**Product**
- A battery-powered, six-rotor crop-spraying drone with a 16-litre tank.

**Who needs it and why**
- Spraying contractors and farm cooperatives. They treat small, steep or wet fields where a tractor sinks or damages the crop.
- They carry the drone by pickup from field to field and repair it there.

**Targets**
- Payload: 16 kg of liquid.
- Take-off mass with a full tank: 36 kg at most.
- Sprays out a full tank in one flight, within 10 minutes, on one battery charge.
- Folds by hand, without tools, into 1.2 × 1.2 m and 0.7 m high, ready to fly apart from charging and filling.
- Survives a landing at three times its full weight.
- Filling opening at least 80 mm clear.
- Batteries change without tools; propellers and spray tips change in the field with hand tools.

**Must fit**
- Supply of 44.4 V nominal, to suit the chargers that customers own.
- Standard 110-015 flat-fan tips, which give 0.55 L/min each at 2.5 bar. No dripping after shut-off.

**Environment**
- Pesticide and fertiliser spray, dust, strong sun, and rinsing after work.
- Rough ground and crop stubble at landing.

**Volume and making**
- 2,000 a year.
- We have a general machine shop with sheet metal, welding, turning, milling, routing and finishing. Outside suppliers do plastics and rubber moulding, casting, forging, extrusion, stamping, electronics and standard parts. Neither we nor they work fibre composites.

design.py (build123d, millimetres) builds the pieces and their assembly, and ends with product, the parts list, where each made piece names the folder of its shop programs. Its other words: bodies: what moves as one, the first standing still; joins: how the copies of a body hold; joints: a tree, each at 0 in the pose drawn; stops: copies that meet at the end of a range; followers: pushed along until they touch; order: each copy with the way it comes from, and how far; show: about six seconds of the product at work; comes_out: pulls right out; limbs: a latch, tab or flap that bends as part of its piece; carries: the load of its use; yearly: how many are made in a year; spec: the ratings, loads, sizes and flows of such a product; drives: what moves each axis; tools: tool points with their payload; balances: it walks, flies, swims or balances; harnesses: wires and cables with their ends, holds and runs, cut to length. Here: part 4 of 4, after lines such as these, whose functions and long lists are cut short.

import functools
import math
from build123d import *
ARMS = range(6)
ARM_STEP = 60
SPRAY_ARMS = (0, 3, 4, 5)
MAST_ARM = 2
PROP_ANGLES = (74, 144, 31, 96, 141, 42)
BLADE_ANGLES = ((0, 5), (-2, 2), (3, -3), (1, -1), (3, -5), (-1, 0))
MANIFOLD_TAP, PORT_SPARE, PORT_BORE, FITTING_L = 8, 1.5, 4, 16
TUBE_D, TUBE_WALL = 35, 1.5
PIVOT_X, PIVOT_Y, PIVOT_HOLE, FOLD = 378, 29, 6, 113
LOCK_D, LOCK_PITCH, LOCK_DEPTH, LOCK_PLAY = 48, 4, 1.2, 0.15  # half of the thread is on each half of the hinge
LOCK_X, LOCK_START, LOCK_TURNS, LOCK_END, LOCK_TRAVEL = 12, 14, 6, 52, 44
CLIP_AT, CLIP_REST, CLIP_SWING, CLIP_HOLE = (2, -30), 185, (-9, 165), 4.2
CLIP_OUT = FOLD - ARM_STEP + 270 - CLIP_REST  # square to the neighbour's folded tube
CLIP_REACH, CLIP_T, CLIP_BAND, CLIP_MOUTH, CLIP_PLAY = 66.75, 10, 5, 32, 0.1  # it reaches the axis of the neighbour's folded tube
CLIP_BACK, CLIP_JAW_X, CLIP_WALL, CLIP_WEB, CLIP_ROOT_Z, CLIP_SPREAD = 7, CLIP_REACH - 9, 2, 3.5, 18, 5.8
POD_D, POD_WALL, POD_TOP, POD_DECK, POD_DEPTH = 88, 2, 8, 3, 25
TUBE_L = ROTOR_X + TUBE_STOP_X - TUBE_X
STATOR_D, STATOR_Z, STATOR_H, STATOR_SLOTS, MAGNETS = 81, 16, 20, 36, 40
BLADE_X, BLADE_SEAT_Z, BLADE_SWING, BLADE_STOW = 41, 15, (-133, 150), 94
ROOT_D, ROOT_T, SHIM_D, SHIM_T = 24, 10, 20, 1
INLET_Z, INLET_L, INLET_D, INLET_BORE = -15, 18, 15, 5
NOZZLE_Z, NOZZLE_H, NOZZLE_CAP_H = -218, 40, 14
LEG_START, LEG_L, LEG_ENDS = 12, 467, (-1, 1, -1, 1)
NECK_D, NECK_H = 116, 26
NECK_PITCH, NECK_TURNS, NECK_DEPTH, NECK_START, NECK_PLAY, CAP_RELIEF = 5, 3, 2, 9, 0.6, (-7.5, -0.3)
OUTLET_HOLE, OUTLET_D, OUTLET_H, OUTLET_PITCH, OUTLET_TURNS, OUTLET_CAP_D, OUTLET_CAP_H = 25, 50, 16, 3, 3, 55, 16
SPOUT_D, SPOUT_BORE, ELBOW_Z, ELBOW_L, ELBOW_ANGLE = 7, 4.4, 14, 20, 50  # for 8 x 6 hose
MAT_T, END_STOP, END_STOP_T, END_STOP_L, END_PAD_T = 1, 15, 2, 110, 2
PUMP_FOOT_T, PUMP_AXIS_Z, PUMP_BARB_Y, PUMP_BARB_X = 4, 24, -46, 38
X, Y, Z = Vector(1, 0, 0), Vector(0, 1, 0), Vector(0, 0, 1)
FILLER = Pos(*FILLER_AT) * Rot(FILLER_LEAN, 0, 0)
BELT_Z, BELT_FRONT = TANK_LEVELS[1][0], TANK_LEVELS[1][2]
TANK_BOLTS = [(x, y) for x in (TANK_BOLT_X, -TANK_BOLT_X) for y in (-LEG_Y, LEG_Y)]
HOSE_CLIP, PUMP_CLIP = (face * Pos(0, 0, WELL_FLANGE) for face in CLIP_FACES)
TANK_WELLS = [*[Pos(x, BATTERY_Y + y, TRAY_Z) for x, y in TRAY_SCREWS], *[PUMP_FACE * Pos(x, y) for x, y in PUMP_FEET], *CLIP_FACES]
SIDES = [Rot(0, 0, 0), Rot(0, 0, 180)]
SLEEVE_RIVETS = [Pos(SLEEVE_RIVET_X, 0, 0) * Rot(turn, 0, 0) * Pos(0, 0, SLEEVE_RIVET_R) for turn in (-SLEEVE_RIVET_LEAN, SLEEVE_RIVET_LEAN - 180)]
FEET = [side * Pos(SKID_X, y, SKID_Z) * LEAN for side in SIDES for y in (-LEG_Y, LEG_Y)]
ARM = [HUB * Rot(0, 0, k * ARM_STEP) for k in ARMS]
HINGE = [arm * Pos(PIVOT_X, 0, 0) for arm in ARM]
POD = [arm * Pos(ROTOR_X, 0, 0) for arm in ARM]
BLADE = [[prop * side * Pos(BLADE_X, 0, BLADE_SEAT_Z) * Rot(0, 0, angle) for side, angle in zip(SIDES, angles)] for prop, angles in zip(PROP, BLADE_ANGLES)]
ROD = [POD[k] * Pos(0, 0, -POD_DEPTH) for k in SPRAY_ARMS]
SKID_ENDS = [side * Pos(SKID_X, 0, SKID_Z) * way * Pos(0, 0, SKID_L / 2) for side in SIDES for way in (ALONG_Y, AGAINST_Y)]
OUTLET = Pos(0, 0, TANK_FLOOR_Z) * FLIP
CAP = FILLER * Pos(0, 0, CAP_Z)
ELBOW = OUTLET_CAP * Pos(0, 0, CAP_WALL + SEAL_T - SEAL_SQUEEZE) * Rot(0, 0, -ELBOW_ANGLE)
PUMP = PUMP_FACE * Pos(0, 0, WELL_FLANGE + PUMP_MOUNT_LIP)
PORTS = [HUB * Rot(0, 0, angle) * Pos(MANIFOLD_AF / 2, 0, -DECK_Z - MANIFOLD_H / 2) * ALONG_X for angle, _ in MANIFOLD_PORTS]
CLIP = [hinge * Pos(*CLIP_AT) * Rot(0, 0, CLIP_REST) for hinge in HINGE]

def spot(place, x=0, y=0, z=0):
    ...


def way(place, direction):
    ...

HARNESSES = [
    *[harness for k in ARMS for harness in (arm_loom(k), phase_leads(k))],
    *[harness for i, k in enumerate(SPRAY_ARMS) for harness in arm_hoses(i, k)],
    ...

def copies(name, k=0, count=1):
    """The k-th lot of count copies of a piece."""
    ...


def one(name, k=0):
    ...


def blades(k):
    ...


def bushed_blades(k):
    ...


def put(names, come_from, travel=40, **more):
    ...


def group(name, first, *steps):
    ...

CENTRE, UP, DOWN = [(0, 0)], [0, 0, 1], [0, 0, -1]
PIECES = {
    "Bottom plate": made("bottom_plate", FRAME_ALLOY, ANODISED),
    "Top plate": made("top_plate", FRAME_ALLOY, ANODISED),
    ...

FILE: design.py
UNLOCKED = LOCK_TRAVEL * 360 // LOCK_PITCH
RATED_NM, PEAK_NM, PEAK_RPM, PEAK_N = 2.5, 5, 4500, 150
TANK_BAR, PUMP_BAR = 0.05, 4.8  # the tank is vented


def arm_bodies(k):
    outer = [one(name, k) for name in ("Outer hinge", "Outer arm", "Pod top", "Pod bottom", "Pod gasket", "Pod rivet", "Loom plug", "Phase grommet", "Speed controller", "Motor base", "Motor stator")]
    outer += copies("Sleeve rivet", k, 2) + copies("Pod screw", k, 4) + copies("Inner motor screw", k, 2) + copies("Outer motor screw", k, 2) + copies("Motor bearing", k, 2)
    if k in SPRAY_ARMS:
        i = SPRAY_ARMS.index(k)
        outer += [one(name, i) for name in ("Rod mount", "Hose cartridge", "Rod root", "Spray rod", "Nozzle body", "Nozzle cap", "Nozzle tip", "Union clip", "Hose union")]
        outer += copies("Mount screw", i, 2) + copies("Root ferrule", i, 2)
    rotor = [one(name, k) for name in ("Motor bell", "Motor magnets", "Propeller hub", "Propeller plate", "Centre screw")]
    rotor += copies("Hub screw", k, 4) + copies("Bolt shim", k, 4) + [copy for name in ("Blade sleeve", "Blade bolt", "Blade nut", "Blade washer", "Blade spring") for copy in copies(name, k, 2)]
    n = k + 1
    return {f"arm {n}": outer, f"collar {n}": copies("Lock collar", k) + copies("Drag ring", k), f"clip {n}": copies("Stowage clip", k), f"rotor {n}": rotor,
            **{f"blade {n}{side}": list(pair) for side, pair in zip("ab", bushed_blades(k))}}


def stowed(k):
    """A propeller turned across its arm, with both blades laid back along it."""
    return {f"rotor {k + 1}": k * ARM_STEP + 90 - PROP_ANGLES[k], f"blade {k + 1}a": BLADE_STOW - BLADE_ANGLES[k][0], f"blade {k + 1}b": -BLADE_STOW - BLADE_ANGLES[k][1]}


def arm_joints(k):
    n, following = k + 1, (k + 1) % len(ARMS) + 1
    clear = {**stowed(k), **stowed(following - 1), **stowed(following % len(ARMS)), f"lock {n}": UNLOCKED, f"lock {following}": UNLOCKED, f"fold {following}": 90, f"clip {following}": CLIP_OUT}
    return [
        {"name": f"fold {n}", "type": "hinge", "on": "frame", "moves": f"arm {n}", "at": spot(HINGE[k], 0, PIVOT_Y), "axis": UP, "range": [0, FOLD],
         "after": clear, "holds_by": [one("Inner hinge", k), one("Outer hinge", k)]},
        {"name": f"lock {n}", "type": "screw", "on": f"arm {n}", "moves": f"collar {n}", "at": spot(HINGE[k], LOCK_X), "axis": way(ARM[k], X), "pitch": LOCK_PITCH, "range": [0, UNLOCKED],
         "comes_out": True, "holds_by": [one("Drag ring", k), one("Outer hinge", k)]},  # it leaves its thread after six turns, slides the rest and stays on the tube
        {"name": f"clip {n}", "type": "hinge", "on": "frame", "moves": f"clip {n}", "at": spot(HINGE[k], *CLIP_AT), "axis": UP, "range": list(CLIP_SWING),
         "holds_by": [one("Inner hinge", k), one("Stowage clip", k)]},
        {"name": f"rotor {n}", "type": "hinge", "on": f"arm {n}", "moves": f"rotor {n}", "at": spot(POD[k], 0, 0, POD_TOP + STATOR_Z), "axis": UP},
        *[{"name": f"blade {n}{side}", "type": "hinge", "on": f"rotor {n}", "moves": f"blade {n}{side}", "at": spot(seat, 0, 0, SHIM_T + ROOT_T / 2), "axis": UP,
           "range": sorted(end * (-1) ** k - angle for end in BLADE_SWING), "holds_by": [spring, copy]}
          for side, seat, angle, copy, spring in zip("ab", BLADE[k], BLADE_ANGLES[k], blades(k), copies("Blade spring", k, 2))],
    ]


def clip_jaws(k):
    """The two jaws of a clip, which the folded tube of the arm before it spreads."""
    root = CLIP_JAW_X + 0.3
    return [{"name": f"jaw {k + 1}{side}", "of": one("Stowage clip", k), "box": [[root, -CLIP_T, low], [CLIP_REACH + TUBE_D, CLIP_T, high]],
             "at": spot(CLIP[k], root, 0, s * CLIP_ROOT_Z), "axis": way(CLIP[k], -s * Y), "range": [0, CLIP_SPREAD]} for side, s, low, high in (("a", 1, CLIP_BAND, TUBE_D), ("b", -1, -TUBE_D, -CLIP_BAND))]


def arm_steps(k):
    out, inward, n = way(ARM[k], X), way(ARM[k], -X), k + 1
    motor = [one(name, k) for name in ("Motor base", "Motor stator", "Motor bell", "Motor magnets")] + copies("Motor bearing", k, 2)
    union = [put(one("Union clip", i), DOWN, 20) for i, j in enumerate(SPRAY_ARMS) if j == k] + [put(one("Hose union", i), way(ARM[k], Y), 20) for i, j in enumerate(SPRAY_ARMS) if j == k]
    return [
        {"group": f"motor {n}", "steps": [{"put": motor}, put(one("Phase grommet", k), DOWN, 15)]},
        group(f"drive {n}", one("Pod top", k), put(f"@motor {n}", UP), put(copies("Inner motor screw", k, 2), DOWN), put(one("Speed controller", k), DOWN)),
        group(f"collar {n}", one("Lock collar", k), put(one("Drag ring", k), inward, 60)),
        group(f"tube {n}", one("Outer hinge", k), put(one("Outer arm", k), out, 90),
              *[put(rivet, way(HINGE[k] * place, Z), 15) for rivet, place in zip(copies("Sleeve rivet", k, 2), SLEEVE_RIVETS)], put(one("Loom plug", k), out, 25)),
        group(f"arm {n}", one("Inner arm", k), put(one("Arm boot", k), inward, 100), put(one("Inner hinge", k), out, 60),
              put(copies("Hinge rivet", 2 * k, 2), UP, 15), put(copies("Hinge rivet", 2 * k + 1, 2), DOWN, 15),
              put(f"@tube {n}", out, 70), put(one("Pivot screw", k), UP, 70), put(one("Pivot nut", k), DOWN, 15),
              {"put": [f"@collar {n}"], "path": [way(ARM[k], X * LOCK_TRAVEL), way(ARM[k], X * TUBE_L)], "lead": LOCK_PITCH, "at": spot(HINGE[k])},
              put(one("Stowage clip", k), way(ARM[k], -Y)), put(one("Clip screw", k), UP, 55), put(one("Clip nut", k), DOWN, 15),
              *union, put(f"@drive {n}", UP), put(one("Pod rivet", k), UP, 15)),
        # The arm is pushed through its clamps to the stop; its four clamp screws, a turn loose until now, are then tightened.
        put(f"@arm {n}", out, 90), put(one("Retaining screw", k), UP),
        group(f"pod {n}", one("Pod bottom", k), put(one("Pod gasket", k), UP, 15)),
        put(f"@pod {n}", DOWN), put(copies("Outer motor screw", k, 2), DOWN, 50), put(copies("Pod screw", k, 4), UP),
    ]


def propeller_steps(k):
    """A propeller is built on the bench from blades paired within 0.1 g, balanced to 20 g mm by sanding a tip, and then screwed to its motor."""
    shims = copies("Bolt shim", k, 4)
    return [*[group(copy.lower(), copy, put(bush, UP, 15)) for copy, bush in bushed_blades(k)],
            group(f"propeller {k + 1}", one("Propeller hub", k), put(copies("Blade sleeve", k, 2), UP), put(copies("Blade washer", k, 2), UP),
                  *[put(f"@{copy.lower()}", UP) for copy in blades(k)], put(copies("Blade spring", k, 2), UP),
                  put(one("Propeller plate", k), UP), put(shims[:2], UP), put(copies("Blade bolt", k, 2) + copies("Centre screw", k), UP), put(shims[2:], DOWN, 15), put(copies("Blade nut", k, 2), DOWN, 15)),
            put(f"@propeller {k + 1}", UP), put(copies("Hub screw", k, 4), UP)]


def gear_steps(side):
    """Each leg is clocked by its cross screw before the skid's tees are pushed on and pinched."""
    legs, skid, pinches = [], [], []
    for k in (2 * side, 2 * side + 1):
        foot, end = FEET[k], Y * LEG_ENDS[k]
        legs += [group(f"leg {k + 1}", one("Leg", k), put(one("Tank bracket", k), way(foot, -Z), 320), put(one("Bracket rivet", k), way(foot, Y), 15),
                       put(one("Bracket screw", k), way(foot, -Y), 25), put(one("Bracket nut", k), way(foot, Y), 15)),
                 put(f"@leg {k + 1}", way(foot, -Z), 60), put(one("Leg screw", k), way(foot, end), 45), put(one("Leg nut", k), way(foot, -end), 15)]
        skid += [put(one("Skid tee", k), way(foot, end), 200), put(one("Skid screw", k), way(foot, X)), put(one("Skid nut", k), way(foot, -X), 15),
                 put(one("Skid sleeve", k), way(SKID_ENDS[k], Z), 170), put(one("Skid plug", k), way(SKID_ENDS[k], Z), 25)]
        pinches += [put(one("Tee screw", k), way(foot, -Y), 25), put(one("Tee nut", k), way(foot, Y), 15)]
    return [*legs, group(f"skid {side + 1}", one("Skid", side), *skid), put(f"@skid {side + 1}", way(FEET[2 * side], -Z), 60), *pinches]


SPRAYS = range(len(SPRAY_ARMS))
GASKETS = ["Front gasket-1", "Rear gasket-1", *copies("Side gasket", 0, 4)]
FLOOR_GROMMETS = ["Grommet-1", *copies("Lead grommet", 0, 4), *copies("Hose grommet", 0, len(SPRAYS))]


def every(name, count=1):
    return copies(name, 0, count * len(ARMS))


ORDER = [
    {"put": ["Bottom plate-1"]},
    put(FLOOR_GROMMETS, UP, 15),
    group("manifold", "Manifold-1", *[put(name, way(port, Z), 15) for name, port in zip(copies("Branch fitting", 0, len(SPRAYS)) + ["Feed fitting-1"], PORTS)]),
    put("@manifold", DOWN), put(copies("Manifold screw", 0, 2), UP),
    put(every("Lower clamp", 2), UP), put(every("Plate screw", 2), DOWN), put("Skirt-1", DOWN, 80), put(every("Skirt sleeve", 2), DOWN), put(every("Skirt screw", 2), DOWN),
    put(every("Depth stop"), UP), put(every("Stop screw"), DOWN), put(every("Tie saddle"), UP), put(every("Saddle screw"), UP), put(every("Saddle nut"), DOWN, 15),
    put(copies("Leg socket", 0, 4), DOWN), put(copies("Socket screw", 0, 16), UP), put(copies("Socket washer", 0, 16), DOWN, 60), put(copies("Socket nut", 0, 16), DOWN, 60),
    put(copies("Board spacer", 0, 6), UP), put("Power board-1", UP, 60), put(copies("Board screw", 0, 6), DOWN), put(copies("Hatch pillar", 0, 6), UP),
    put(copies("Lead clip screw", 0, 2), UP), put(copies("Lead clip", 0, 2), DOWN, 20), put(copies("Lead clip nut", 0, 2), DOWN, 20),
    put(every("Upper clamp", 2), UP), put("Top plate-1", UP), put(every("Clamp screw", 4), UP, 50), put("Grommet-2", UP, 15),
    *gear_steps(0), *gear_steps(1),
    *[step for k in (0, 3, 1, 4, 2, 5) for step in arm_steps(k)],
    put(copies("Rod mount", 0, len(SPRAYS)), DOWN), put(copies("Mount screw", 0, 2 * len(SPRAYS)), DOWN, 50),
    *[put(one("Hose cartridge", i), way(ROD[i], -X), 20) for i in SPRAYS],
    put(copies("Rod root", 0, len(SPRAYS)), DOWN), put(copies("Spray rod", 0, len(SPRAYS)), DOWN),
    *[put(copies("Root ferrule", 0, 2 * len(SPRAYS))[k::2], DOWN, 220) for k in range(2)],
    *[put([one(name, i) for name in ("Nozzle body", "Nozzle cap", "Nozzle tip")], DOWN) for i in SPRAYS],
    put("Hatch-1", UP), put(copies("Hatch screw", 0, 6), UP),
    put(["Flight controller-1", "Power module-1", "Pump regulator-1", "Receiver-1"], UP), put("Status light-1", DOWN, 20),
    put("Mast foot-1", UP), put("Mast-1", UP), put("Aerial-1", UP),
    group("canopy", "Canopy-1", put(copies("Canopy insert", 0, 6), DOWN), put(GASKETS, DOWN, 15)),
    {"put": ["@canopy"], "path": [[0, 0, 60], [50, -90, 0], [0, 0, 80]]}, put(copies("Canopy screw", 0, 6), DOWN, 60),
    group("outlet cap", "Outlet cap-1", put("Outlet seal-1", UP, 25), put("Elbow seal-1", DOWN, 15), put("Outlet elbow-1", DOWN, 15), put("Elbow nut-1", UP, 25)),
    {"group": "pump", "steps": [{"put": ["Pump-1", "Pump armature-1"]}, *[put(copies("Pump mount", k, 2), way(PUMP * side, -X), 15) for k, side in enumerate(SIDES)]]},
    *[group(f"stop {k + 1}", one("Battery stop", k), put(one("Stop pad", k), way(side, -Y), 15)) for k, side in enumerate(SIDES)],
    group("tank", "Tank-1", *[put(one("Tank insert", k), way(place, Z), 20) for k, place in enumerate(TANK_WELLS)],
          put("Filler neck-1", way(FILLER, Z)), put("Outlet neck-1", DOWN),
          put("Strainer-1", DOWN, 50), put("@outlet cap", DOWN, 20, lead=OUTLET_PITCH, at=spot(OUTLET)),
          put("@pump", way(PUMP, Z)), put(copies("Pump screw", 0, 4), way(PUMP, Z), 60), put(copies("Tank sleeve", 0, 4), DOWN),
          put("Battery plate-1", UP, 60), put("Battery mat-1", UP, 60), {"put": ["Battery strap-1"], "in_place": "threaded"},
          *[put(f"@stop {k + 1}", UP, 60) for k in range(2)], put(copies("Battery plate screw", 0, 4), UP, 60)),
    {"put": ["@tank"], "path": [[0, 0, -100], [0, -560, 0]]},
    *[{"put": [one("Tank nut", k)], "path": [[0, 0, 22], [0, -y / 2, 0], [x / 2, 0, 0]]} for k, (x, y) in enumerate(TANK_BOLTS)],
    put(copies("Tank washer", 0, 4), DOWN, 20), put(copies("Tank screw", 0, 4), DOWN, 55),
    *[put(one("Hose clamp", k), way(PUMP * side, X), 15) for k, side in enumerate(SIDES)],
    put(["Hose clip-1", "Pump lead clip-1"], way(HOSE_CLIP, Z)), put(copies("Tank clip screw", 0, 2), way(HOSE_CLIP, Z)),
    *[step for k in ARMS for step in propeller_steps(k)],
    group("filler cap", "Filler cap-1", put("Filler seal-1", way(FILLER, -Z), 30), put("Vent-1", way(FILLER, Z), 15)),
    put("@filler cap", way(FILLER, Z), 30, lead=NECK_PITCH, at=spot(FILLER)),
    group("pack", "Battery-2", put("Battery pad-1", [1, 0, 0])),
    *[{"put": [name], "path": [[0, 0, END_STOP], [0, 300, 0]]} for name in ("@pack", "Battery-1")],
    {"put": ["Tank strap-1"], "in_place": "threaded"},
]

STOWED = {joint: value for k in ARMS for joint, value in stowed(k).items()}
SHOW = [
    {"move": {"pump": 2880, **{f"rotor {k + 1}": STOWED[f"rotor {k + 1}"] + 6 * 360 * (-1) ** k for k in ARMS}}, "seconds": 3.5, "steady": True},
    {"move": {**{joint: value for joint, value in STOWED.items() if "blade" in joint}, **{f"{joint} {k + 1}": value for k in ARMS for joint, value in (("lock", UNLOCKED), ("clip", CLIP_OUT))}}, "seconds": 1},
    {"move": {f"fold {k + 1}": FOLD for k in ARMS}, "seconds": 2},
]

product = {
    "name": "Six-rotor crop sprayer, 16 litres",
    "yearly": 2000,
    "pieces": PIECES,
    "bodies": {"frame": ["Bottom plate-1"], **{name: members for k in ARMS for name, members in arm_bodies(k).items()},
               "filler cap": ["Filler cap-1", "Filler seal-1", "Vent-1"], "pump armature": ["Pump armature-1"]},
    "joins": [
        *[[one(a, k), one(b, k), how] for k in ARMS for a, b, how in (
            ("Inner hinge", "Inner arm", "glue"), ("Outer hinge", "Outer arm", "glue"), ("Speed controller", "Pod top", "glue"),
            ("Arm boot", "Inner arm", "press"), ("Drag ring", "Lock collar", "press"), ("Pod rivet", "Outer arm", "stake"),
            ("Loom plug", "Outer arm", "press"), ("Phase grommet", "Motor base", "press"), ("Pod gasket", "Pod bottom", "glue"))],
        *[[grommet, "Bottom plate-1", "press"] for grommet in FLOOR_GROMMETS], ["Grommet-2", "Top plate-1", "press"],
        *[[rivet, one("Inner arm", k), "stake"] for k in ARMS for rivet in copies("Hinge rivet", k, 4)],  # blind rivets are upset by a pull
        *[[rivet, one("Outer arm", k), "stake"] for k in ARMS for rivet in copies("Sleeve rivet", k, 2)],
        *[[one("Bracket rivet", k), one("Leg", k), "stake"] for k in range(4)],
        *[[copy, bush, "overmould"] for k in ARMS for copy, bush in bushed_blades(k)],
        *[[one(a, i), one(b, i), how] for i in SPRAYS for a, b, how in (
            ("Rod root", "Rod mount", "press"), ("Spray rod", "Rod root", "press"), ("Hose cartridge", "Rod mount", "press"), ("Hose union", "Union clip", "snap"))],
        *[[clamp, "Pump-1", "crimp"] for clamp in copies("Hose clamp", 0, 2)],
        *[[ferrule, one("Rod root", i), "crimp"] for i in SPRAYS for ferrule in copies("Root ferrule", i, 2)],
        *[[one("Union clip", i), one("Outer arm", k), "glue"] for i, k in enumerate(SPRAY_ARMS)],
        *[[one(name, k), one("Leg", k), "clamp"] for k in range(4) for name in ("Skid tee", "Tank bracket")],
        *[[one(name, k), one("Skid", k // 2), "press"] for k in range(4) for name in ("Skid sleeve", "Skid plug")],
        *[[insert, "Canopy-1", "press"] for insert in copies("Canopy insert", 0, 6)],  # knurled, and melted in with a hot tip
        *[[insert, "Tank-1", "press"] for insert in copies("Tank insert", 0, len(TANK_WELLS))],  # likewise
        ["Filler neck-1", "Tank-1", "weld"], ["Outlet neck-1", "Tank-1", "weld"],  # spin welds
        ["Vent-1", "Filler cap-1", "snap"], ["Filler seal-1", "Filler cap-1", "press"], ["Outlet seal-1", "Outlet cap-1", "press"],
        *[[strap, pack, "tie"] for strap in ("Battery strap-1", "Tank strap-1") for pack in copies("Battery", 0, 2)],  # drawn tight, and shut by hook and loop
        # The avionics, the pads, the mat and the gaskets stick on double-sided tape
        ["Flight controller-1", "Hatch-1", "glue"], *[[name, "Top plate-1", "glue"] for name in ("Power module-1", "Pump regulator-1", "Receiver-1")],
        ["Status light-1", "Bottom plate-1", "glue"], ["Battery pad-1", "Battery-2", "glue"], ["Battery mat-1", "Battery plate-1", "glue"], *[[strip, "Canopy-1", "glue"] for strip in GASKETS],
        *[[one("Stop pad", k), one("Battery stop", k), "glue"] for k in range(2)],
        ["Mast foot-1", one("Inner arm", MAST_ARM), "glue"], ["Mast-1", "Mast foot-1", "glue"], ["Aerial-1", "Mast-1", "glue"],
    ],
    "joints": [
        *[joint for k in ARMS for joint in arm_joints(k)],
        {"name": "filler cap", "type": "screw", "on": "frame", "moves": "filler cap", "at": spot(CAP), "axis": way(CAP, Z), "pitch": NECK_PITCH, "range": [0, 1800], "comes_out": True},
        {"name": "pump", "type": "hinge", "on": "frame", "moves": "pump armature", "at": spot(PUMP, 0, 0, PUMP_AXIS_Z), "axis": way(PUMP, Y)},
    ],
    # A fold ends in the neighbour's clip, swung out square to the tube; its jaws spread 1.5 each as the tube snaps in.
    "limbs": [jaw for k in ARMS for jaw in clip_jaws(k)],
    "followers": [{"joint": jaw["name"], "between": [jaw["name"], one("Outer arm", ARMS[k - 1])], "toward": -1} for k in ARMS for jaw in clip_jaws(k)],
    "stops": [*[{"joint": f"fold {k + 1}", "at": 0, "between": [one("Outer hinge", k), one("Inner hinge", k)]} for k in ARMS],
              *[{"joint": f"fold {ARMS[k - 1] + 1}", "at": FOLD, "between": [one("Outer arm", ARMS[k - 1]), one("Stowage clip", k)]} for k in ARMS]],
    "drives": [*[{"joint": f"rotor {k + 1}", "by": [one("Motor stator", k), one("Motor bell", k)], "rated": RATED_NM, "peak": PEAK_NM, "speed": 6 * PEAK_RPM} for k in ARMS],
               {"joint": "pump", "by": ["Pump-1", "Pump armature-1"], "rated": 0.1, "peak": 0.3, "speed": 6 * 3000}],
    "tools": [{"on": "Tank-1", "at": [0, 0, BELT_Z], "payload_kg": 16}],
    "balances": True,  # it flies
    "carries": [{"on": ["Tank-1"], "newtons": 157}],
    "harnesses": HARNESSES,
    "order": ORDER,
    "show": SHOW,
    "spec": {
        "grams": 19700,
        "volts": 44.4,
        "loads": [{"on": "Motor base-1", "newtons": PEAK_N, "way": UP}, {"in": "Tank-1", "bar": TANK_BAR}, {"in": "Manifold-1", "bar": PUMP_BAR}],
        "flows": [{"of": "water", "bar": TANK_BAR, "in": spot(FILLER, 0, 0, NECK_H / 2), "out": spot(ELBOW, ELBOW_L - 2, 0, ELBOW_Z), "bore": 4},
                  {"of": "water", "bar": PUMP_BAR, "in": spot(PORTS[-1], 0, 0, FITTING_L - 2), "out": spot(PORTS[0], 0, 0, FITTING_L - 2), "bore": 3},
                  {"of": "water", "bar": PUMP_BAR, "in": spot(ROD[0], -INLET_L, 0, INLET_Z), "out": spot(ROD[0], 0, 0, NOZZLE_Z - NOZZLE_H - NOZZLE_CAP_H - 2), "bore": 1}],
    },
}
